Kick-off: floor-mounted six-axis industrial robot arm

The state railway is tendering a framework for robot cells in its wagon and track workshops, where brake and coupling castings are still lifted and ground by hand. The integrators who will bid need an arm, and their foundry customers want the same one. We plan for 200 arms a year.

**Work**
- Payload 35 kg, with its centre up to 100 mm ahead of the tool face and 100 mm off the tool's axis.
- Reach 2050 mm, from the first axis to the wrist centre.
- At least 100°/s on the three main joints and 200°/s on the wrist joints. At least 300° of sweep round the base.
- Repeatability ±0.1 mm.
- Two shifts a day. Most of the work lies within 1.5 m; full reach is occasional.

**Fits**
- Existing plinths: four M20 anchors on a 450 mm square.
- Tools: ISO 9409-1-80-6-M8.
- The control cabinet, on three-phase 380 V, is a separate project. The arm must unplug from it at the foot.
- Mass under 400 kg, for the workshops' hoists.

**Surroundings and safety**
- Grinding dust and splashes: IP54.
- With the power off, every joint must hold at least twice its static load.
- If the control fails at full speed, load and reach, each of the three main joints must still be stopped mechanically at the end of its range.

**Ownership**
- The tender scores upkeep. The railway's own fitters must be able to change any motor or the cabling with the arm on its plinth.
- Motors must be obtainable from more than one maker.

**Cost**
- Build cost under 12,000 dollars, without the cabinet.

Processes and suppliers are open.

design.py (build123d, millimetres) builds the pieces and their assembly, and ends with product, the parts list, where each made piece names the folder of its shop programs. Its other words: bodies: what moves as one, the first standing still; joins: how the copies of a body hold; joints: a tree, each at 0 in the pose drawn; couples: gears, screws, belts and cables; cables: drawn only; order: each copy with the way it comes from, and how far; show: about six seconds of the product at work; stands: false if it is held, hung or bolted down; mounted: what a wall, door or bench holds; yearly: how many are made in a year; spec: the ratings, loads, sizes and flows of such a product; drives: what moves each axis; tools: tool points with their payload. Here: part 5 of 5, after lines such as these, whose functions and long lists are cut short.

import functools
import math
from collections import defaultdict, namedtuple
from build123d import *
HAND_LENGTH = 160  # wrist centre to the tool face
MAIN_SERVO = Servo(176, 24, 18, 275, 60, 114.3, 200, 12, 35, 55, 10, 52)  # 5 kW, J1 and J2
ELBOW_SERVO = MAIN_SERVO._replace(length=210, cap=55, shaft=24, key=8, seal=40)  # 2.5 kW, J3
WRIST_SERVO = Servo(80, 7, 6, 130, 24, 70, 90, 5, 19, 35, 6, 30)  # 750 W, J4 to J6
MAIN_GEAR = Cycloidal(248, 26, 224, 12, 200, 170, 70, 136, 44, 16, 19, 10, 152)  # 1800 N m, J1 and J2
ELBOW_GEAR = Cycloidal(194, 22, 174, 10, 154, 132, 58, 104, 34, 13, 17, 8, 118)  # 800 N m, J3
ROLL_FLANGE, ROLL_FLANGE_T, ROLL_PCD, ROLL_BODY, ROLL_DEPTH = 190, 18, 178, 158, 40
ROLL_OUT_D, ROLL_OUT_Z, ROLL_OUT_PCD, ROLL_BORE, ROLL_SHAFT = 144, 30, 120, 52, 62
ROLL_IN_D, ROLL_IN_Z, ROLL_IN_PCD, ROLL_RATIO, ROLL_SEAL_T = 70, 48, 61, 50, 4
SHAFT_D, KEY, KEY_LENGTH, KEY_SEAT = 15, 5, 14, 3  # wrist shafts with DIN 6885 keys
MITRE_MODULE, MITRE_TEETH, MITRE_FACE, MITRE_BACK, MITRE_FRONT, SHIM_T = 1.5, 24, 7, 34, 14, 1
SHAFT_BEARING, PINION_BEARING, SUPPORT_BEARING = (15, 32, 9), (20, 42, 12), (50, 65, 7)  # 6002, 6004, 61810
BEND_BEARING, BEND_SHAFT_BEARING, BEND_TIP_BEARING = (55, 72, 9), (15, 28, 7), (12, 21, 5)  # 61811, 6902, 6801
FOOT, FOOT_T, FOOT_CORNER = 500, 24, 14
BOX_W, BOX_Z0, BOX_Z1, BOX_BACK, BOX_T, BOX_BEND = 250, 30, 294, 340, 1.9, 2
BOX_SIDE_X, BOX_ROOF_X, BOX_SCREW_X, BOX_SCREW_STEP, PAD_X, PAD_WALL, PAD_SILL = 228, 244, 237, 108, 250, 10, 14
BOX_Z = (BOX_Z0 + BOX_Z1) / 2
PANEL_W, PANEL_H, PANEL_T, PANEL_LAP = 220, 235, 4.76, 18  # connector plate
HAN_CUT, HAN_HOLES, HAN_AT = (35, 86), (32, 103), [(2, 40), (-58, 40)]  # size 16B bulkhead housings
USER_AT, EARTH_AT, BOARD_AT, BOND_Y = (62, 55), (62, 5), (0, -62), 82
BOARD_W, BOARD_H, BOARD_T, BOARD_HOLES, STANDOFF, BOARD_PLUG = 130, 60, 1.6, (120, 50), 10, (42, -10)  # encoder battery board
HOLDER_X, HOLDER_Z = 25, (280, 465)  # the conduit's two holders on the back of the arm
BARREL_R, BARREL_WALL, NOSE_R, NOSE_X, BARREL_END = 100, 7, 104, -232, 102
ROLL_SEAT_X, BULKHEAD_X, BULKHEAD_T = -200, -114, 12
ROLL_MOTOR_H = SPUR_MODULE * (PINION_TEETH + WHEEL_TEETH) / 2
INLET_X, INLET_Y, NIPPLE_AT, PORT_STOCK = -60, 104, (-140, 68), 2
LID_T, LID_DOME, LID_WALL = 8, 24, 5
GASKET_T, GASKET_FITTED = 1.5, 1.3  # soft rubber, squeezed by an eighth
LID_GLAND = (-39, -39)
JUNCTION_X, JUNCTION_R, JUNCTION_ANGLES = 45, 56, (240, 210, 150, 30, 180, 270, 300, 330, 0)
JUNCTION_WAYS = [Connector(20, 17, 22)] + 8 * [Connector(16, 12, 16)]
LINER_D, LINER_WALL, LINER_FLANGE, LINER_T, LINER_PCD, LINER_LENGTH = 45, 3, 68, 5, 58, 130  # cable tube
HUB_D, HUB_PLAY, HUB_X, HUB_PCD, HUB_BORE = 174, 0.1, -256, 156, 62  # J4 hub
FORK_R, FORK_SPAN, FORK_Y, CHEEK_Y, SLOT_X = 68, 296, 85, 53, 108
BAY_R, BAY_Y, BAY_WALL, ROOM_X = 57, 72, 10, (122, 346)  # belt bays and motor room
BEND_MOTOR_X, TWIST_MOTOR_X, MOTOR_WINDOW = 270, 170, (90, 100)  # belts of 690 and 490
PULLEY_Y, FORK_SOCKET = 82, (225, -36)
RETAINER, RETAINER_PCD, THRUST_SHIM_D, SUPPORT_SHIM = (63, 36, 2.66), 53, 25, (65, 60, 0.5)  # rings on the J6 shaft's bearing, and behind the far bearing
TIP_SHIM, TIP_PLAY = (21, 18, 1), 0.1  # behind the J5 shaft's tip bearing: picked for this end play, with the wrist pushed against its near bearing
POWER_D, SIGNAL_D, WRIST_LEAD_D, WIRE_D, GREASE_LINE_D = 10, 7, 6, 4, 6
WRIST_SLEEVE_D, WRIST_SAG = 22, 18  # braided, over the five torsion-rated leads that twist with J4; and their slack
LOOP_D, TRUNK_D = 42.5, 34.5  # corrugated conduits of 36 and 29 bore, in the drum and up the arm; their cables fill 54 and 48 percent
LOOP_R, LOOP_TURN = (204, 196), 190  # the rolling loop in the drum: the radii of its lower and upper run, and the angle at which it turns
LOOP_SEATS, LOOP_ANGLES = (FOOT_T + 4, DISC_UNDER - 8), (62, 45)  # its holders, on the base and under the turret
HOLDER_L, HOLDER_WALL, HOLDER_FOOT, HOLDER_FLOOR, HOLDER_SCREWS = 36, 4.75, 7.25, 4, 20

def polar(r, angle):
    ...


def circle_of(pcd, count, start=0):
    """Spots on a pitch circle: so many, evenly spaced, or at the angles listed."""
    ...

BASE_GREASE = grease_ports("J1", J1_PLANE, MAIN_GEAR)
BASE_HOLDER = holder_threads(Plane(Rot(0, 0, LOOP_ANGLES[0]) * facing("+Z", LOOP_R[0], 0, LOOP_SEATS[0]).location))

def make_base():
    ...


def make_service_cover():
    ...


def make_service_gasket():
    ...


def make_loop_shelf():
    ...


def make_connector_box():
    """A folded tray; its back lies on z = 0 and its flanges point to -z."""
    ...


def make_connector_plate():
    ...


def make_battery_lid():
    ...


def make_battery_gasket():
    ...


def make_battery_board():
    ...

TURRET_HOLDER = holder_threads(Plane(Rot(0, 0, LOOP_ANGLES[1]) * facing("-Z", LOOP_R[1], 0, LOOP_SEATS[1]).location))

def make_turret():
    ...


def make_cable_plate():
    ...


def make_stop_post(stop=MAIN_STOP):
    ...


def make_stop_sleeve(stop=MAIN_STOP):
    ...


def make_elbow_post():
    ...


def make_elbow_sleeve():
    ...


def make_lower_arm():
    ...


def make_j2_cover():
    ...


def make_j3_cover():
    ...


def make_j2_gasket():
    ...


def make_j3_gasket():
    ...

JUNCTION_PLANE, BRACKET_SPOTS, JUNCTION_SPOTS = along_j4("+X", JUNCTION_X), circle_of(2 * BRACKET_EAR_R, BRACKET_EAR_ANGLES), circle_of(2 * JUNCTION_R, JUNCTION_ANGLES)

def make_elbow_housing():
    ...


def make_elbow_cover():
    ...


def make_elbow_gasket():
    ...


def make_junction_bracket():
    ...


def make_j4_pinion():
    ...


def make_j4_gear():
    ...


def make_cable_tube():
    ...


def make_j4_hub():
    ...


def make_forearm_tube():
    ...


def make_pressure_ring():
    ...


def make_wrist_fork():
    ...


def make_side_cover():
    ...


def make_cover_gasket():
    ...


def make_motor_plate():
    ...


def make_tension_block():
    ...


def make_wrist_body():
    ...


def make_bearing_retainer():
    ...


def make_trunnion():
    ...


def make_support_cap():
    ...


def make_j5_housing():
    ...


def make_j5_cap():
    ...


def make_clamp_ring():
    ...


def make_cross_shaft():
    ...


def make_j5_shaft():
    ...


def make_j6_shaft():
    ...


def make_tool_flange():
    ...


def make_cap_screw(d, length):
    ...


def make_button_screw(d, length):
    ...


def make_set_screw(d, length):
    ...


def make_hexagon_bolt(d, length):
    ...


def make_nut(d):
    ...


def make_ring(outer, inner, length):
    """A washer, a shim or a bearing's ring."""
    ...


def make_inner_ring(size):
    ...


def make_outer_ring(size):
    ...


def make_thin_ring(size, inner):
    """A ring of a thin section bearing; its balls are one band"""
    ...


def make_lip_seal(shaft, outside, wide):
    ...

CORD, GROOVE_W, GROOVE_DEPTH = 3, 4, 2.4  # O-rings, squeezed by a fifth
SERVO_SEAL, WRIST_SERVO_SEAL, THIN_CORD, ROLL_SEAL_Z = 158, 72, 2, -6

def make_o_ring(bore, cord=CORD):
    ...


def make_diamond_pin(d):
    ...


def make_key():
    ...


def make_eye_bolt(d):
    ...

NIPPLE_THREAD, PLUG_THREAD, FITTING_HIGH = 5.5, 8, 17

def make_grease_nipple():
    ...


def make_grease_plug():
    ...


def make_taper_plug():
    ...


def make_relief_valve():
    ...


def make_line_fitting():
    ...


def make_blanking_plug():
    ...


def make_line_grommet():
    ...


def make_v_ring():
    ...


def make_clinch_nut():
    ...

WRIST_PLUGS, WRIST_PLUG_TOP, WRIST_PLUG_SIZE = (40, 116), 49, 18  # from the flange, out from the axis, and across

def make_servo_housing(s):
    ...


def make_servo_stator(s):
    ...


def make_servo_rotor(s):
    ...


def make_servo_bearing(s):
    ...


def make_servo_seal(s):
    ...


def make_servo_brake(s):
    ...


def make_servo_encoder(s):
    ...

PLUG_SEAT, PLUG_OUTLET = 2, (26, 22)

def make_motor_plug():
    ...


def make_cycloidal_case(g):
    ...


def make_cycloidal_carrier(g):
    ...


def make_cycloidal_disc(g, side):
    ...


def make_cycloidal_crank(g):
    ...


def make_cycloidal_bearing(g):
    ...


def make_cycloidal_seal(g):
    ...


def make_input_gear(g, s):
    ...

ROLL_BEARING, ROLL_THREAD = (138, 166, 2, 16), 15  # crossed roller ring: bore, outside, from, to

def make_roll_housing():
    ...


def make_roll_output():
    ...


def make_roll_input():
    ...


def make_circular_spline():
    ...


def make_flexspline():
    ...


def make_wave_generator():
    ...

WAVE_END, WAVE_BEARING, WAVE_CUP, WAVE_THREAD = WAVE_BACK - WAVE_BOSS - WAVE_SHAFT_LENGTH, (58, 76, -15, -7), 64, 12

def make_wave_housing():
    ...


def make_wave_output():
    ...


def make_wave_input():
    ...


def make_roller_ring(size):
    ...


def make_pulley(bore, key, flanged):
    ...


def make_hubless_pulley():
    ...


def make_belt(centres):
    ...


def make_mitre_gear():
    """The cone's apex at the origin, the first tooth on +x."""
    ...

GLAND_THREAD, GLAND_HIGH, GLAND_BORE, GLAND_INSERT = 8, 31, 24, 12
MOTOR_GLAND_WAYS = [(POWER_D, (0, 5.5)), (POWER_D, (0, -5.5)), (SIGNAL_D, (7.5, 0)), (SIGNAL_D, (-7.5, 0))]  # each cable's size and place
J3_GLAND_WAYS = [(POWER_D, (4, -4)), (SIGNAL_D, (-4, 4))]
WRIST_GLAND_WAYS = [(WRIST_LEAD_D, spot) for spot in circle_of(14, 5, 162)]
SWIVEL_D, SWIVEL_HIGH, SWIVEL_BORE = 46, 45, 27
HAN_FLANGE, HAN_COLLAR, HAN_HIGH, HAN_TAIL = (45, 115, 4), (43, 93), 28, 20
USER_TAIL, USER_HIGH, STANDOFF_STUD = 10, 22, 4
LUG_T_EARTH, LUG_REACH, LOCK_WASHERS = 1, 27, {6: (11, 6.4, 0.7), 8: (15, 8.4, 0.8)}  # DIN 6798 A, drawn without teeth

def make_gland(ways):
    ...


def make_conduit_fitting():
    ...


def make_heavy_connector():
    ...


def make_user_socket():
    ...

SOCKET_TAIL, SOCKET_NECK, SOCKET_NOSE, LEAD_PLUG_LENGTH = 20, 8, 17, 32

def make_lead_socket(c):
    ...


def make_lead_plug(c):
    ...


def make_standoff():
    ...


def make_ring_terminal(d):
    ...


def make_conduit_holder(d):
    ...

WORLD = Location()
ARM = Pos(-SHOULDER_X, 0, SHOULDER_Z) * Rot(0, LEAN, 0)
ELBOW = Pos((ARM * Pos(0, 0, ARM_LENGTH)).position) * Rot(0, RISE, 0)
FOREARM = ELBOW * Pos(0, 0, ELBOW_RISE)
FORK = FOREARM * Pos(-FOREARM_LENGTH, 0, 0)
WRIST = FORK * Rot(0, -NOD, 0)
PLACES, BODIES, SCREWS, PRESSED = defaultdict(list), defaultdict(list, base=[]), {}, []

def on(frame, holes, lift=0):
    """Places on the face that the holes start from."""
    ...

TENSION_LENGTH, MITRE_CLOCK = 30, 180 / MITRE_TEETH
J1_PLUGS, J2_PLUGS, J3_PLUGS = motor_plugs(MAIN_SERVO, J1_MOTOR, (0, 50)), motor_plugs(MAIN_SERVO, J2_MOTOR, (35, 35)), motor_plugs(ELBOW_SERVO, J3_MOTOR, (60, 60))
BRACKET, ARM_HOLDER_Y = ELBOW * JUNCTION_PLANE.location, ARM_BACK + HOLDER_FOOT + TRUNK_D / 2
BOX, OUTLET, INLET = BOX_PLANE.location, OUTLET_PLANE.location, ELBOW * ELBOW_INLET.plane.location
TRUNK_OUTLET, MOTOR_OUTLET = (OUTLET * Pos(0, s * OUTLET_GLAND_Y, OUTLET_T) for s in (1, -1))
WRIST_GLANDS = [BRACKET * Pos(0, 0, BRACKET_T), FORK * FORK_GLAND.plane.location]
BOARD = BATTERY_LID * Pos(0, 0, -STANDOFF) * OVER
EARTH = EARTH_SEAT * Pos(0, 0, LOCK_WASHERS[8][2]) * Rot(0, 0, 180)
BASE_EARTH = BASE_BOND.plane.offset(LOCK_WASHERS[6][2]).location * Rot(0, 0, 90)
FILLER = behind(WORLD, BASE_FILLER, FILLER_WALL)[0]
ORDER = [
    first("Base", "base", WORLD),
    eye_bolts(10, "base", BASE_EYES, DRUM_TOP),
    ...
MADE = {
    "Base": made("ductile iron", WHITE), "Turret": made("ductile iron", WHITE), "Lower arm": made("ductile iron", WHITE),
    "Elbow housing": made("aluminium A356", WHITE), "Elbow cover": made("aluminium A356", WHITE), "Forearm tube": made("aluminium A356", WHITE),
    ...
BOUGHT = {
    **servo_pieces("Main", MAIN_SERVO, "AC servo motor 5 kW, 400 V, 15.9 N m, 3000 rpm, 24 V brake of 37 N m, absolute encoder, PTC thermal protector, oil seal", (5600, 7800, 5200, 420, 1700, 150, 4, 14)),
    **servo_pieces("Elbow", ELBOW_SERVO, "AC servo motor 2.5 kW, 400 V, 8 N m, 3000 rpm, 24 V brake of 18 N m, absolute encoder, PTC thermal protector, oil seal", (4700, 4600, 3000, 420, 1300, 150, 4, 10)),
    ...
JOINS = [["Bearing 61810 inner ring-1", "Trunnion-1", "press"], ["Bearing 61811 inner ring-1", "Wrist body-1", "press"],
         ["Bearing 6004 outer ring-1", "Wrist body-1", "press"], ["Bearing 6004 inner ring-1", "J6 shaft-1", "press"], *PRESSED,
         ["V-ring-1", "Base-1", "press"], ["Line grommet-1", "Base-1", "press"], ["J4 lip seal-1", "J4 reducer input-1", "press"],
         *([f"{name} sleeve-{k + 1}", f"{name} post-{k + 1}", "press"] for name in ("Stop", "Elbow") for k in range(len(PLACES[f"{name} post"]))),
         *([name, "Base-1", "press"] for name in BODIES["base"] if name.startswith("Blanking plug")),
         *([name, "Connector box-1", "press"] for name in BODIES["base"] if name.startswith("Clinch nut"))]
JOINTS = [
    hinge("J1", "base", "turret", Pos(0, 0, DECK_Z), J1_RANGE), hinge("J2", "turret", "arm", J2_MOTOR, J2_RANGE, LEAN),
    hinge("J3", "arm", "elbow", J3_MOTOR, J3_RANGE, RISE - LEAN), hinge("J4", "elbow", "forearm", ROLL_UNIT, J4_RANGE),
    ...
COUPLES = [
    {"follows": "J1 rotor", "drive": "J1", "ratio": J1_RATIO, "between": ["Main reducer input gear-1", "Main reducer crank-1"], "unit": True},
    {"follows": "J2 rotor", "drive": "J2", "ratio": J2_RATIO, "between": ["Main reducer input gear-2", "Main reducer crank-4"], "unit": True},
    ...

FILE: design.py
def drive(joint, size, number, rated, peak, speed, **more):
    return {"joint": joint, "by": [f"{size} servo stator-{number}", f"{size} servo rotor-{number}"], "rated": rated, "peak": peak, "speed": speed, "brake": True, **more}


# Speeds are the motors' 3000 rpm through the gearing. Torques are what motor and gearing give (80% efficient on J1 to J3, 70% beyond), or what the reducer bears.
DRIVES = [drive("J1", "Main", 1, 1500, 4500, 150), drive("J2", "Main", 2, 1800, 4500, 120), drive("J3", "Elbow", 1, 760, 1960, 150),
          drive("J4", "Wrist", 1, 130, 390, 225), drive("J5", "Wrist", 2, 118, 304, 225), drive("J6", "Wrist", 3, 51, 127, 360, **{"with": "J5"})]


# ================================================================ harness
def within(body, frame, *points):
    return [(body, (frame * Pos(*p)).position) for p in points]


def cable(d, *corners, finish="black rubber"):
    """A cable past corners (body, point), each rounded as widely as its neighbours allow."""
    bodies, points = zip(*corners)
    legs = [b - a for a, b in zip(points, points[1:])]
    bends = [0, *(math.tan(math.radians(u.get_angle(v)) / 2) for u, v in zip(legs, legs[1:])), 0]
    room = [leg.length / max(a + b, 1e-9) for leg, a, b in zip(legs, bends, bends[1:])]
    through = [(bodies[0], points[0], legs[0].normalized())]
    for k in range(1, len(legs)):
        u, v, reach = legs[k - 1].normalized(), legs[k].normalized(), min(room[k - 1], room[k]) * bends[k]
        for spot, way in ((points[k] - u * reach, u), (points[k] + v * reach, v)):
            if min((spot - other).length for other in (through[-1][1], points[-1])) > d / 2:
                through.append((bodies[k], spot, way))
    through.append((bodies[-1], points[-1], legs[-1].normalized()))
    return {"d": d, "finish": finish, "through": [[body, [round(c, 2) for c in spot], [round(c, 4) for c in way]] for body, spot, way in through]}


def drum_loop():
    """The conduit round the pedestal: along the trough, up and over at the drum's wall, and back along the shelf to the turret's holder.
    The turn rolls half as far as J1, so that it stays between the shelf's ends."""
    (low_r, top_r), low, top = LOOP_R, FOOT_T + LOOP_D / 2 + 1, LOOP_SEATS[1] - LOOP_HIGH
    bend, held = (top - low) / 2, [(0, 0, z) for z in (0, HOLDER_L, HOLDER_L + 44)]
    turn = [(*polar(low_r + (top_r - low_r) * a / 180, LOOP_TURN + math.degrees(polar(bend + 8, a)[1] / low_r)), low + bend - polar(bend, a)[0]) for a in range(0, 181, 30)]
    lower, upper = ([(*polar(r, a), z) for a in range(angle + 44, LOOP_TURN - 18, 24)] for r, angle, z in zip(LOOP_R, LOOP_ANGLES, (low, top)))
    return cable(LOOP_D, *within("base", LOOP_START, *held), *within("base", WORLD, *lower, *turn[:4]),
                 *within("turret", WORLD, *turn[4:], *upper[::-1]), *within("turret", LOOP_END, *held[::-1]), finish=CONDUIT)


def from_connector(d, spot, y, z, x):
    """A cable from its connector, under J1's stop and through the drum's window, down into the loop's conduit."""
    dip = z - 52
    return cable(d, *within("base", WORLD, (x, y, z), (x - 14, y, z), (PAD_X + 5, y, dip), (LOOP_R[0] + spot[0] - 8, y, dip)),
                 *within("base", LOOP_START * Pos(*spot), (24, 20, -75), (0, 0, -30), (0, 0, 0)))


def out_of_loop(spot, outlet, *heights):
    """From the loop's upper end, under the disc, up through a place in the cable plate."""
    under = LOOP_SEATS[1] - LOOP_HIGH - outlet.position.Z - spot[1]
    return within("turret", LOOP_END * Pos(*spot), (0, 0, 0), (0, 0, -25)) + within("turret", outlet, *((0, 0, z) for z in (under, -GLAND_THREAD, *heights)))


def into(body, plug, reach):
    return within(body, plug, (PLUG_OUTLET[0] + reach, 0, PLUG_OUTLET[1]), (PLUG_OUTLET[0], 0, PLUG_OUTLET[1]))


def off_terminal(body, terminal):
    return within(body, terminal, (LUG_REACH, 0, 3), (LUG_REACH + 14, 0, 3))


def to_socket(d, inlet, spot):
    """A lead of the trunk, from the elbow's inlet past the wrist's bundle into the tail of its socket."""
    (u, v), x, past = inlet, INLET_X + inlet[0], [(INLET_X + inlet[0], 10, math.copysign(26, spot[1] + 1))] * (spot[0] < -1)
    return cable(d, *within("elbow", FOREARM, (x, INLET_Y + SWIVEL_HIGH / 2, v), (x, INLET_Y - 12, v), (x, INLET_Y - 30, v), *past, (x + 30, *spot), (JUNCTION_X - SOCKET_TAIL, *spot)))


def from_plug(spot, reach):
    return within("elbow", FOREARM, (PLUG_END_X, *spot), (PLUG_END_X + reach, *spot))


def in_fork(spot, *corners):
    """A wrist lead from the end of the sleeve, through the fork's gland."""
    return cable(WRIST_LEAD_D, *within("forearm", WRIST_GLANDS[1] * Pos(*spot), (0, 0, GLAND_HIGH), (0, 0, -22)), *within("forearm", FORK, *corners))


def service_loop(spot, motor_x, y, back, z):
    """On past its motor and back into the plug, so that the motor is drawn out and then unplugged."""
    turn = motor_x - PLUG_SIDE - 28
    return in_fork(spot, (BEND_MOTOR_X + 54, back, z), (turn, back, z), (turn, y, z), (motor_x - PLUG_SIDE, y, z))


HAN_X, PLUG_END_X = BOX_BACK + PANEL_T - HAN_TAIL, JUNCTION_X + SOCKET_NECK + LEAD_PLUG_LENGTH
POWER_Y, ENCODER_Y, HAN_Z = HAN_AT[0][0], HAN_AT[1][0], BOX_Z + HAN_AT[0][1]
LID_TIP, LOOP_HIGH, CONDUIT = BARREL_END + GASKET_FITTED + LID_DOME + GLAND_HIGH, HOLDER_FOOT + LOOP_D / 2, "light grey plastic"
LOOP_START, LOOP_END = (holes.plane.location * Plane((0, -s * HOLDER_L / 2, LOOP_HIGH), (-1, 0, 0), (0, s, 0)).location for holes, s in ((BASE_HOLDER, 1), (TURRET_HOLDER, -1)))
# Each cable's size and its place in the loop's conduit: motors J1 to J3, encoders J1 to J3, motor and encoder of J4, J5 and J6, and the tool's signals
LEADS = list(zip([POWER_D] * 3 + [SIGNAL_D] * 3 + [WRIST_LEAD_D] * 7, circle_of(11.6, 3) + circle_of(28.8, 10)))
POWER_LEADS, ENCODER_LEADS, TOOL_LEAD = LEADS[:3] + LEADS[6:12:2], LEADS[3:6] + LEADS[7:12:2], LEADS[12]
TRUNK_LEADS = list(zip([LEADS[2], *LEADS[5:]], [(0, 0)] + circle_of(17.2, 8)))  # with their places in the trunk, a bundle of 24
PLUG_SIDE, UNDER_MOTOR = WRIST_PLUG_SIZE / 2 + 4, 3 - WRIST_PLUG_TOP
J3_WAYS = [(LID_GLAND[0] + u, LID_GLAND[1] + v) for _, (u, v) in J3_GLAND_WAYS]
BEND_PLUG_Y, TWIST_PLUG_Y = [z - BAY_Y for z in WRIST_PLUGS], [BAY_Y - z for z in WRIST_PLUGS]
ROLL_PLUG_X, ROLL_PLUG_Z = [BULKHEAD_X + z for z in WRIST_PLUGS], ROLL_MOTOR_H - UNDER_MOTOR

# Supply rails, all from the cabinet (three-phase 380 V, 10 kVA), which holds the controller, six servo drives and the two-channel stop circuit:
#   motor phases, 400 V, through the power connector: J1 and J2 10 A (30 A peak), J3 5 A (15 A), J4 to J6 2 A (6 A), each from its own fused drive
#   brakes, 24 V, 4.5 A in all, one drive output each, on two cores of each motor cable; the stop buttons cut the drives, and the brakes fall in
#   encoders and winding thermistors, 5 V, 1.2 A in all, through the encoder connector, each to its drive's feedback input
#   encoder back-up, 3.6 V, 1 mA, from the battery board's diodes and fuse to the encoder connector; tool signals, 24 V, 1.5 A, from socket to socket
#   protective earth, 6 mm2, from the power connector to the M8 bolt and to the base, and on in every motor cable
# Every axis has a screened motor cable and a screened encoder cable of its own, and the tool one for its signals. All thirteen run in the loop's conduit;
# those of J1 and J2 leave at the turret, and nine go on in the trunk's conduit to the junction in the elbow. Five go on to the fork in a sleeve,
# clamped by a gland at each end of the length that twists. Within a conduit or sleeve they aren't drawn
CABLES = [
    *(from_connector(d, spot, y + 12 * (k % 2) - 6, HAN_Z + 13 - 12 * (k // 2), HAN_X) for y, leads in ((POWER_Y, POWER_LEADS), (ENCODER_Y, ENCODER_LEADS)) for k, (d, spot) in enumerate(leads)),
    from_connector(*TOOL_LEAD, USER_AT[0], BOX_Z + USER_AT[1], BOX_BACK + PANEL_T - USER_TAIL),
    drum_loop(),
    *(cable(d, *out_of_loop(spot, MOTOR_OUTLET * Pos(*at), GLAND_HIGH, top), *within("turret", WORLD, *way), *into("turret", plug, reach)) for (d, spot), (_, at), top, way, plug, reach in (
        (LEADS[0], MOTOR_GLAND_WAYS[0], 62, [], J1_PLUGS[0], 40),
        (LEADS[1], MOTOR_GLAND_WAYS[1], 85, [(96, -86, 453), (0, -126, 415), (-92, -88, 415), (-135, -25, 412)], J2_PLUGS[0], 60),
        (LEADS[3], MOTOR_GLAND_WAYS[2], 120, [(150, 45, 530)], J1_PLUGS[1], 36),
        (LEADS[4], MOTOR_GLAND_WAYS[3], 70, [(96, 84, 450), (0, 126, 410), (-98, 84, 410), (-135, 0, 420), (-175, -30, 445), (-180, -110, 440)], J2_PLUGS[1], 60))),
    *(cable(d, *out_of_loop(spot, TRUNK_OUTLET * Pos(*at), SWIVEL_HIGH / 2)) for (d, spot), at in TRUNK_LEADS),
    # the trunk bends in free loops of 1100 at J2 and 880 at J3, to no less than 100 of radius, and lies along the back of the lower arm between them
    cable(TRUNK_D, *within("turret", TRUNK_OUTLET, (0, 0, SWIVEL_HIGH / 2), (0, 0, SWIVEL_HIGH), (0, 0, 245)), *within("turret", WORLD, (220, 450, 480)),
          *within("arm", WORLD, (-205, 395, 500)), *within("arm", ARM * Pos(HOLDER_X, ARM_HOLDER_Y), *((0, 0, z) for z in (HOLDER_Z[0] - 70, HOLDER_Z[0] - HOLDER_L / 2, HOLDER_Z[1] + HOLDER_L / 2, HOLDER_Z[1] + 85))),
          *within("arm", ARM, (135, 470, 800)), *within("elbow", ARM, (40, 410, 1030)), *within("elbow", INLET, (0, 0, SWIVEL_HIGH + 50), (0, 0, SWIVEL_HIGH), (0, 0, SWIVEL_HIGH / 2)), finish=CONDUIT),
    *(to_socket(d, inlet, spot) for ((d, _), inlet), spot in zip(TRUNK_LEADS, JUNCTION_SPOTS)),
    *(cable(d, *from_plug(spot, 10), *within("elbow", FOREARM, (LID_TIP - 25, *at), (LID_TIP, *at), (LID_TIP + 3.7 * d, *at)), *within("elbow", ELBOW, *behind_motor), *into("elbow", plug, reach))
      for d, spot, at, behind_motor, plug, reach in ((POWER_D, JUNCTION_SPOTS[0], J3_WAYS[0], ((LID_TIP + 20, 40, 90), (128, 10, -40)), J3_PLUGS[0], 85),
                                                     (SIGNAL_D, JUNCTION_SPOTS[1], J3_WAYS[1], ((LID_TIP + 28, 75, 110), (124, 25, -10)), J3_PLUGS[1], 95))),
    *(cable(WRIST_LEAD_D, *from_plug(spot, 26), *within("elbow", FOREARM, (PLUG_END_X + 26, side * 42, ROLL_PLUG_Z), (x, side * 42, ROLL_PLUG_Z), (x, side * PLUG_SIDE, ROLL_PLUG_Z)))
      for x, spot, side in zip(ROLL_PLUG_X, JUNCTION_SPOTS[2:4], (-1, 1))),
    *(cable(WRIST_LEAD_D, *from_plug(spot, 26), *within("elbow", FOREARM, (PLUG_END_X + 26, *at), (JUNCTION_X, *at))) for spot, (_, at) in zip(JUNCTION_SPOTS[4:], WRIST_GLAND_WAYS)),
    cable(WRIST_SLEEVE_D, *within("elbow", FOREARM, (JUNCTION_X, 0, 0), (BULKHEAD_X, 0, 0)), *within("forearm", FOREARM, (HUB_X - 40, 0, 0), (HUB_X - 150, 0, -WRIST_SAG)),
          *within("forearm", WRIST_GLANDS[1], (0, 0, GLAND_HIGH + 40), (0, 0, GLAND_HIGH)), finish=CONDUIT),
    *(service_loop(WRIST_GLAND_WAYS[k][1], BEND_MOTOR_X, y, back, UNDER_MOTOR) for k, y, back in zip((1, 2), BEND_PLUG_Y, (8, 0))),
    *(service_loop(WRIST_GLAND_WAYS[k][1], TWIST_MOTOR_X, y, back, -UNDER_MOTOR) for k, y, back in zip((3, 4), TWIST_PLUG_Y, (-8, 0))),
    in_fork(WRIST_GLAND_WAYS[0][1], (322, -20, 47), (275, FORK_SOCKET[1], 47), (FORK_SOCKET[0] + 10, FORK_SOCKET[1], FORK_R - USER_TAIL - WRIST_LEAD_D / 2)),
    # the back-up cells' lead, long enough for their lid to come off
    cable(WIRE_D, *within("base", BOARD, (*BOARD_PLUG, BOARD_T), (*BOARD_PLUG, 55)),
          *within("base", WORLD, (HAN_X - 45, 10, 55), (HAN_X - 45, ENCODER_Y, 55), (HAN_X - 45, ENCODER_Y, HAN_Z - 32), (HAN_X, ENCODER_Y, HAN_Z - 32)), finish="red plastic"),
    # earth, one wire to each screw: from the power connector to the bolt and to the base
    cable(WIRE_D, *off_terminal("base", EARTH), *within("base", WORLD, (HAN_X - 30, 22, HAN_Z - 35), (HAN_X - 30, POWER_Y - 8, HAN_Z - 35), (HAN_X, POWER_Y - 8, HAN_Z - 35)), finish="green plastic"),
    cable(WIRE_D, *off_terminal("base", BASE_EARTH), *within("base", WORLD, (HAN_X - 45, BOND_Y, 125), (HAN_X - 45, POWER_Y + 9, HAN_Z - 26), (HAN_X, POWER_Y + 9, HAN_Z - 26)), finish="green plastic"),
    # J1's grease line, from the nipple on the drum to the hub
    cable(GREASE_LINE_D, *within("base", FILLER, (0, 0, FITTING_HIGH), (0, 0, 85), (0, 0, 130)), *within("base", on(WORLD, BASE_GREASE)[0], (0, 0, 90), (0, 0, FITTING_HIGH)), finish="white plastic"),
]


def placed(piece, shape):
    return [place * shape for place in PLACES[piece]]


if __name__ == "__main__":
    assembly = Compound(children=[
        *placed("Base", make_base()),  # Base
        *placed("Eye bolt M10", make_eye_bolt(10)),  # Eye bolt M10
        *placed("Stop post", make_stop_post()),  # Stop post
        *placed("Stop sleeve", make_stop_sleeve()),  # Stop sleeve
        *placed("Elbow post", make_elbow_post()),  # Elbow post
        *placed("Elbow sleeve", make_elbow_sleeve()),  # Elbow sleeve
        *placed("Service gasket", make_service_gasket()),  # Service gasket
        *placed("Service cover", make_service_cover()),  # Service cover
        *placed("Loop clamp", make_conduit_holder(LOOP_D)),  # Loop clamp
        *placed("Loop shelf", make_loop_shelf()),  # Loop shelf
        *placed("V-ring", make_v_ring()),  # V-ring
        *placed("Blanking plug", make_blanking_plug()),  # Blanking plug
        *placed("Line grommet", make_line_grommet()),  # Line grommet
        *placed("Line fitting", make_line_fitting()),  # Line fitting
        *placed("Grease nipple", make_grease_nipple()),  # Grease nipple
        *placed("Lock washer M6", make_ring(*LOCK_WASHERS[6])),  # Lock washer M6
        *placed("Ring terminal M6", make_ring_terminal(6)),  # Ring terminal M6
        *placed("Turret", make_turret()),  # Turret
        *placed("Main reducer case", make_cycloidal_case(MAIN_GEAR)),  # Main reducer case
        *placed("Main reducer carrier", make_cycloidal_carrier(MAIN_GEAR)),  # Main reducer carrier
        *placed("Main reducer bearing", make_cycloidal_bearing(MAIN_GEAR)),  # Main reducer bearing
        *placed("Main reducer seal", make_cycloidal_seal(MAIN_GEAR)),  # Main reducer seal
        *placed("Main reducer disc", make_cycloidal_disc(MAIN_GEAR, 1)),  # Main reducer disc
        *placed("Main reducer counter disc", make_cycloidal_disc(MAIN_GEAR, -1)),  # Main reducer counter disc
        *placed("Main reducer crank", make_cycloidal_crank(MAIN_GEAR)),  # Main reducer crank
        *placed("Main reducer O-ring", make_o_ring(MAIN_GEAR.body + 2)),  # Main reducer O-ring
        *placed("Grease plug", make_grease_plug()),  # Grease plug
        *placed("Taper plug", make_taper_plug()),  # Taper plug
        *placed("Relief valve", make_relief_valve()),  # Relief valve
        *placed("Lower arm", make_lower_arm()),  # Lower arm
        *placed("J2 gasket", make_j2_gasket()),  # J2 gasket
        *placed("J2 cover", make_j2_cover()),  # J2 cover
        *placed("J3 gasket", make_j3_gasket()),  # J3 gasket
        *placed("J3 cover", make_j3_cover()),  # J3 cover
        *placed("Elbow housing", make_elbow_housing()),  # Elbow housing
        *placed("Elbow reducer case", make_cycloidal_case(ELBOW_GEAR)),  # Elbow reducer case
        *placed("Elbow reducer carrier", make_cycloidal_carrier(ELBOW_GEAR)),  # Elbow reducer carrier

        *placed("Elbow reducer bearing", make_cycloidal_bearing(ELBOW_GEAR)),  # Elbow reducer bearing
        *placed("Elbow reducer seal", make_cycloidal_seal(ELBOW_GEAR)),  # Elbow reducer seal
        *placed("Elbow reducer disc", make_cycloidal_disc(ELBOW_GEAR, 1)),  # Elbow reducer disc
        *placed("Elbow reducer counter disc", make_cycloidal_disc(ELBOW_GEAR, -1)),  # Elbow reducer counter disc
        *placed("Elbow reducer crank", make_cycloidal_crank(ELBOW_GEAR)),  # Elbow reducer crank
        *placed("Elbow reducer O-ring", make_o_ring(ELBOW_GEAR.body + 2)),  # Elbow reducer O-ring
        *placed("Cable gland M32", make_gland(MOTOR_GLAND_WAYS)),  # Cable gland M32
        *placed("Conduit fitting", make_conduit_fitting()),  # Conduit fitting
        *placed("Main servo housing", make_servo_housing(MAIN_SERVO)),  # Main servo housing
        *placed("Main servo stator", make_servo_stator(MAIN_SERVO)),  # Main servo stator
        *placed("Main servo rotor", make_servo_rotor(MAIN_SERVO)),  # Main servo rotor
        *placed("Main servo bearing", make_servo_bearing(MAIN_SERVO)),  # Main servo bearing
        *placed("Main servo brake", make_servo_brake(MAIN_SERVO)),  # Main servo brake
        *placed("Main servo encoder", make_servo_encoder(MAIN_SERVO)),  # Main servo encoder
        *placed("Main servo seal", make_servo_seal(MAIN_SERVO)),  # Main servo seal
        *placed("Main servo O-ring", make_o_ring(SERVO_SEAL)),  # Main servo O-ring
        *placed("Main reducer input gear", make_input_gear(MAIN_GEAR, MAIN_SERVO)),  # Main reducer input gear
        *placed("Motor plug", make_motor_plug()),  # Motor plug
        *placed("Elbow servo housing", make_servo_housing(ELBOW_SERVO)),  # Elbow servo housing
        *placed("Elbow servo stator", make_servo_stator(ELBOW_SERVO)),  # Elbow servo stator
        *placed("Elbow servo rotor", make_servo_rotor(ELBOW_SERVO)),  # Elbow servo rotor
        *placed("Elbow servo bearing", make_servo_bearing(ELBOW_SERVO)),  # Elbow servo bearing
        *placed("Elbow servo brake", make_servo_brake(ELBOW_SERVO)),  # Elbow servo brake
        *placed("Elbow servo encoder", make_servo_encoder(ELBOW_SERVO)),  # Elbow servo encoder
        *placed("Elbow servo seal", make_servo_seal(ELBOW_SERVO)),  # Elbow servo seal
        *placed("Elbow servo O-ring", make_o_ring(SERVO_SEAL)),  # Elbow servo O-ring
        *placed("Elbow reducer input gear", make_input_gear(ELBOW_GEAR, ELBOW_SERVO)),  # Elbow reducer input gear
        *placed("J4 reducer housing", make_roll_housing()),  # J4 reducer housing
        *placed("J4 reducer output", make_roll_output()),  # J4 reducer output
        *placed("J4 reducer rollers", make_roller_ring(ROLL_BEARING)),  # J4 reducer rollers
        *placed("J4 reducer input", make_roll_input()),  # J4 reducer input
        *placed("J4 reducer O-ring", make_o_ring(ROLL_BODY - 2 * GROOVE_DEPTH)),  # J4 reducer O-ring
        *placed("J4 lip seal", make_lip_seal(LINER_D, ROLL_BORE, ROLL_SEAL_T)),  # J4 lip seal
        *placed("J4 gear", make_j4_gear()),  # J4 gear
        *placed("Cable tube", make_cable_tube()),  # Cable tube
        *placed("Wrist servo housing", make_servo_housing(WRIST_SERVO)),  # Wrist servo housing
        *placed("Wrist servo stator", make_servo_stator(WRIST_SERVO)),  # Wrist servo stator
        *placed("Wrist servo rotor", make_servo_rotor(WRIST_SERVO)),  # Wrist servo rotor
        *placed("Wrist servo bearing", make_servo_bearing(WRIST_SERVO)),  # Wrist servo bearing
        *placed("Wrist servo brake", make_servo_brake(WRIST_SERVO)),  # Wrist servo brake
        *placed("Wrist servo encoder", make_servo_encoder(WRIST_SERVO)),  # Wrist servo encoder
        *placed("Wrist servo seal", make_servo_seal(WRIST_SERVO)),  # Wrist servo seal
        *placed("Wrist servo O-ring", make_o_ring(WRIST_SERVO_SEAL, THIN_CORD)),  # Wrist servo O-ring
        *placed("J4 pinion", make_j4_pinion()),  # J4 pinion
        *placed("J4 hub", make_j4_hub()),  # J4 hub
        *placed("Wrist fork", make_wrist_fork()),  # Wrist fork
        *placed("Forearm tube", make_forearm_tube()),  # Forearm tube
        *placed("Wrist body", make_wrist_body()),  # Wrist body
        *placed("Bearing 61811 inner ring", make_thin_ring(BEND_BEARING, inner=True)),  # Bearing 61811 inner ring
        *placed("Bearing 61811 outer ring", make_thin_ring(BEND_BEARING, inner=False)),  # Bearing 61811 outer ring
        *placed("J5 housing", make_j5_housing()),  # J5 housing
        *placed("J5 reducer housing", make_circular_spline()),  # J5 reducer housing
        *placed("J5 reducer output", make_flexspline()),  # J5 reducer output
        *placed("J5 reducer input", make_wave_generator()),  # J5 reducer input
        *placed("Clamp ring", make_clamp_ring()),  # Clamp ring
        *placed("Tip shim", make_ring(*TIP_SHIM)),  # Tip shim
        *placed("J5 shaft", make_j5_shaft()),  # J5 shaft
        *placed("Bearing 6801 inner ring", make_inner_ring(BEND_TIP_BEARING)),  # Bearing 6801 inner ring
        *placed("Bearing 6801 outer ring", make_outer_ring(BEND_TIP_BEARING)),  # Bearing 6801 outer ring
        *placed("Bearing 6902 inner ring", make_inner_ring(BEND_SHAFT_BEARING)),  # Bearing 6902 inner ring
        *placed("Bearing 6902 outer ring", make_outer_ring(BEND_SHAFT_BEARING)),  # Bearing 6902 outer ring
        *placed("J5 cap", make_j5_cap()),  # J5 cap
        *placed("Hubless pulley", make_hubless_pulley()),  # Hubless pulley
        *placed("Pressure ring", make_pressure_ring()),  # Pressure ring
        *placed("J6 shaft", make_j6_shaft()),  # J6 shaft
        *placed("Bearing 6004 inner ring", make_inner_ring(PINION_BEARING)),  # Bearing 6004 inner ring
        *placed("Bearing 6004 outer ring", make_outer_ring(PINION_BEARING)),  # Bearing 6004 outer ring
        *placed("Shim", make_ring(20, SHAFT_D + 0.1, SHIM_T)),  # Shim
        *placed("Thrust shim", make_ring(THRUST_SHIM_D, SHAFT_D + 0.1, SHIM_T)),  # Thrust shim
        *placed("Support shim", make_ring(*SUPPORT_SHIM)),  # Support shim
        *placed("Parallel key", make_key()),  # Parallel key
        *placed("Mitre gear", make_mitre_gear()),  # Mitre gear
        *placed("Bearing retainer", make_bearing_retainer()),  # Bearing retainer
        *placed("J6 reducer housing", make_wave_housing()),  # J6 reducer housing
        *placed("J6 reducer output", make_wave_output()),  # J6 reducer output
        *placed("J6 reducer rollers", make_roller_ring(WAVE_BEARING)),  # J6 reducer rollers
        *placed("J6 reducer input", make_wave_input()),  # J6 reducer input
        *placed("Tool flange", make_tool_flange()),  # Tool flange
        *placed("Trunnion", make_trunnion()),  # Trunnion
        *placed("Bearing 6002 inner ring", make_inner_ring(SHAFT_BEARING)),  # Bearing 6002 inner ring
        *placed("Bearing 6002 outer ring", make_outer_ring(SHAFT_BEARING)),  # Bearing 6002 outer ring
        *placed("Cross shaft", make_cross_shaft()),  # Cross shaft
        *placed("Bearing 61810 inner ring", make_thin_ring(SUPPORT_BEARING, inner=True)),  # Bearing 61810 inner ring
        *placed("Bearing 61810 outer ring", make_thin_ring(SUPPORT_BEARING, inner=False)),  # Bearing 61810 outer ring
        *placed("Support cap", make_support_cap()),  # Support cap
        *placed("Wrist pulley", make_pulley(SHAFT_D, KEY, flanged=True)),  # Wrist pulley
        *placed("Motor plate", make_motor_plate()),  # Motor plate
        *placed("Motor pulley", make_pulley(WRIST_SERVO.shaft, WRIST_SERVO.key, flanged=False)),  # Motor pulley
        *placed("Tension bolt", make_hexagon_bolt(4, TENSION_LENGTH)),  # Tension bolt
        *placed("Locknut M4", make_nut(4)),  # Locknut M4
        *placed("Tension block", make_tension_block()),  # Tension block
        *placed("Washer M5", make_ring(10, 5.3, 1)),  # Washer M5
        *placed("J5 belt", make_belt(BEND_MOTOR_X)),  # J5 belt
        *placed("J6 belt", make_belt(TWIST_MOTOR_X)),  # J6 belt
        *placed("User socket", make_user_socket()),  # User socket
        *placed("Cover gasket", make_cover_gasket()),  # Cover gasket
        *placed("Side cover", make_side_cover()),  # Side cover
        *placed("Junction bracket", make_junction_bracket()),  # Junction bracket
        *placed("Lead socket M17", make_lead_socket(JUNCTION_WAYS[0])),  # Lead socket M17
        *placed("Lead socket M12", make_lead_socket(JUNCTION_WAYS[1])),  # Lead socket M12
        *placed("Lead plug M17", make_lead_plug(JUNCTION_WAYS[0])),  # Lead plug M17
        *placed("Lead plug M12", make_lead_plug(JUNCTION_WAYS[1])),  # Lead plug M12
        *placed("Locknut M16", make_nut(16)),  # Locknut M16
        *placed("Wrist gland", make_gland(WRIST_GLAND_WAYS)),  # Wrist gland
        *placed("Elbow gasket", make_elbow_gasket()),  # Elbow gasket
        *placed("Elbow cover", make_elbow_cover()),  # Elbow cover
        *placed("Split gland M32", make_gland(J3_GLAND_WAYS)),  # Split gland M32
        *placed("Trunk clamp", make_conduit_holder(TRUNK_D)),  # Trunk clamp
        *placed("Locknut M32", make_nut(32)),  # Locknut M32
        *placed("Cable plate", make_cable_plate()),  # Cable plate
        *placed("Eye bolt M12", make_eye_bolt(12)),  # Eye bolt M12
        *placed("Connector box", make_connector_box()),  # Connector box
        *placed("Clinch nut", make_clinch_nut()),  # Clinch nut
        *placed("Connector plate", make_connector_plate()),  # Connector plate
        *placed("Power connector", make_heavy_connector()),  # Power connector
        *placed("Encoder connector", make_heavy_connector()),  # Encoder connector
        *placed("Locknut M20", make_nut(20)),  # Locknut M20
        *placed("Lock washer M8", make_ring(*LOCK_WASHERS[8])),  # Lock washer M8
        *placed("Ring terminal M8", make_ring_terminal(8)),  # Ring terminal M8
        *placed("Earth bolt", make_hexagon_bolt(8, 16)),  # Earth bolt
        *placed("Earth nut", make_nut(8)),  # Earth nut
        *placed("Battery gasket", make_battery_gasket()),  # Battery gasket
        *placed("Battery lid", make_battery_lid()),  # Battery lid
        *placed("Stand-off", make_standoff()),  # Stand-off
        *placed("Battery board", make_battery_board()),  # Battery board
        *placed("Diamond pin 6", make_diamond_pin(6)),  # Diamond pin 6
        *placed("Diamond pin 8", make_diamond_pin(8)),  # Diamond pin 8
        *placed("Diamond pin 10", make_diamond_pin(10)),  # Diamond pin 10
        *placed("Screw M3x6", make_cap_screw(3, 6)),  # Screw M3x6
        *placed("Screw M4x8", make_cap_screw(4, 8)),  # Screw M4x8
        *placed("Screw M4x10", make_cap_screw(4, 10)),  # Screw M4x10
        *placed("Screw M4x12", make_cap_screw(4, 12)),  # Screw M4x12
        *placed("Screw M4x16", make_cap_screw(4, 16)),  # Screw M4x16
        *placed("Screw M4x20", make_cap_screw(4, 20)),  # Screw M4x20
        *placed("Screw M5x12", make_cap_screw(5, 12)),  # Screw M5x12
        *placed("Screw M5x16", make_cap_screw(5, 16)),  # Screw M5x16
        *placed("Screw M5x20", make_cap_screw(5, 20)),  # Screw M5x20
        *placed("Screw M5x30", make_cap_screw(5, 30)),  # Screw M5x30
        *placed("Screw M6x12", make_cap_screw(6, 12)),  # Screw M6x12
        *placed("Screw M6x16", make_cap_screw(6, 16)),  # Screw M6x16
        *placed("Screw M6x30", make_cap_screw(6, 30)),  # Screw M6x30
        *placed("Screw M8x25", make_cap_screw(8, 25)),  # Screw M8x25
        *placed("Screw M8x30", make_cap_screw(8, 30)),  # Screw M8x30
        *placed("Screw M8x35", make_cap_screw(8, 35)),  # Screw M8x35
        *placed("Screw M8x45", make_cap_screw(8, 45)),  # Screw M8x45
        *placed("Screw M8x70", make_cap_screw(8, 70)),  # Screw M8x70
        *placed("Screw M8x80", make_cap_screw(8, 80)),  # Screw M8x80
        *placed("Screw M10x40", make_cap_screw(10, 40)),  # Screw M10x40
        *placed("Screw M12x35", make_cap_screw(12, 35)),  # Screw M12x35
        *placed("Screw M12x40", make_cap_screw(12, 40)),  # Screw M12x40
        *placed("Screw M12x45", make_cap_screw(12, 45)),  # Screw M12x45
        *placed("Button screw M4x10", make_button_screw(4, 10)),  # Button screw M4x10
        *placed("Button screw M5x10", make_button_screw(5, 10)),  # Button screw M5x10
        *placed("Button screw M5x12", make_button_screw(5, 12)),  # Button screw M5x12
        *placed("Set screw M5x6", make_set_screw(5, 6)),  # Set screw M5x6
        *placed("Set screw M6x8", make_set_screw(6, 8)),  # Set screw M6x8
    ])

product = {
    "name": "KOZA six-axis industrial robot arm",
    "yearly": 200,
    "pieces": {**{name: {"folder": name.lower().replace(" ", "_"), **piece} for name, piece in MADE.items()}, **BOUGHT},
    "bodies": dict(BODIES),
    "joins": JOINS,
    "joints": JOINTS,
    "couples": COUPLES,
    "drives": DRIVES,
    "tools": [{"on": "Tool flange-1", "at": [round(c, 2) for c in (WRIST * Pos(-HAND_LENGTH, 0, 0)).position], "payload_kg": 35}],
    "cables": CABLES,
    "order": ORDER,
    "show": [
        {"move": {"J1": -50, "J2": -55, "J3": 15, "J5": 35}, "seconds": 1.5},
        {"move": {"J1": 0, "J2": -70, "J3": 35, "J4": 60, "J5": 50, "J6": 180}, "seconds": 1.2},
        {"move": {"J1": 60, "J2": -55, "J3": 15, "J4": -60, "J5": 35, "J6": -200}, "seconds": 1.5},
        {"move": {"J1": 30, "J2": -20, "J3": 40, "J4": 0, "J5": 130, "J6": 0}, "seconds": 1},
        {"move": {"J1": 0, "J2": 0, "J3": 0, "J5": 0}, "seconds": 1},
    ],
    "spec": {"grams": 330000, "ip": 54},
    "stands": False,
    "mounted": ["Base-1"],
}
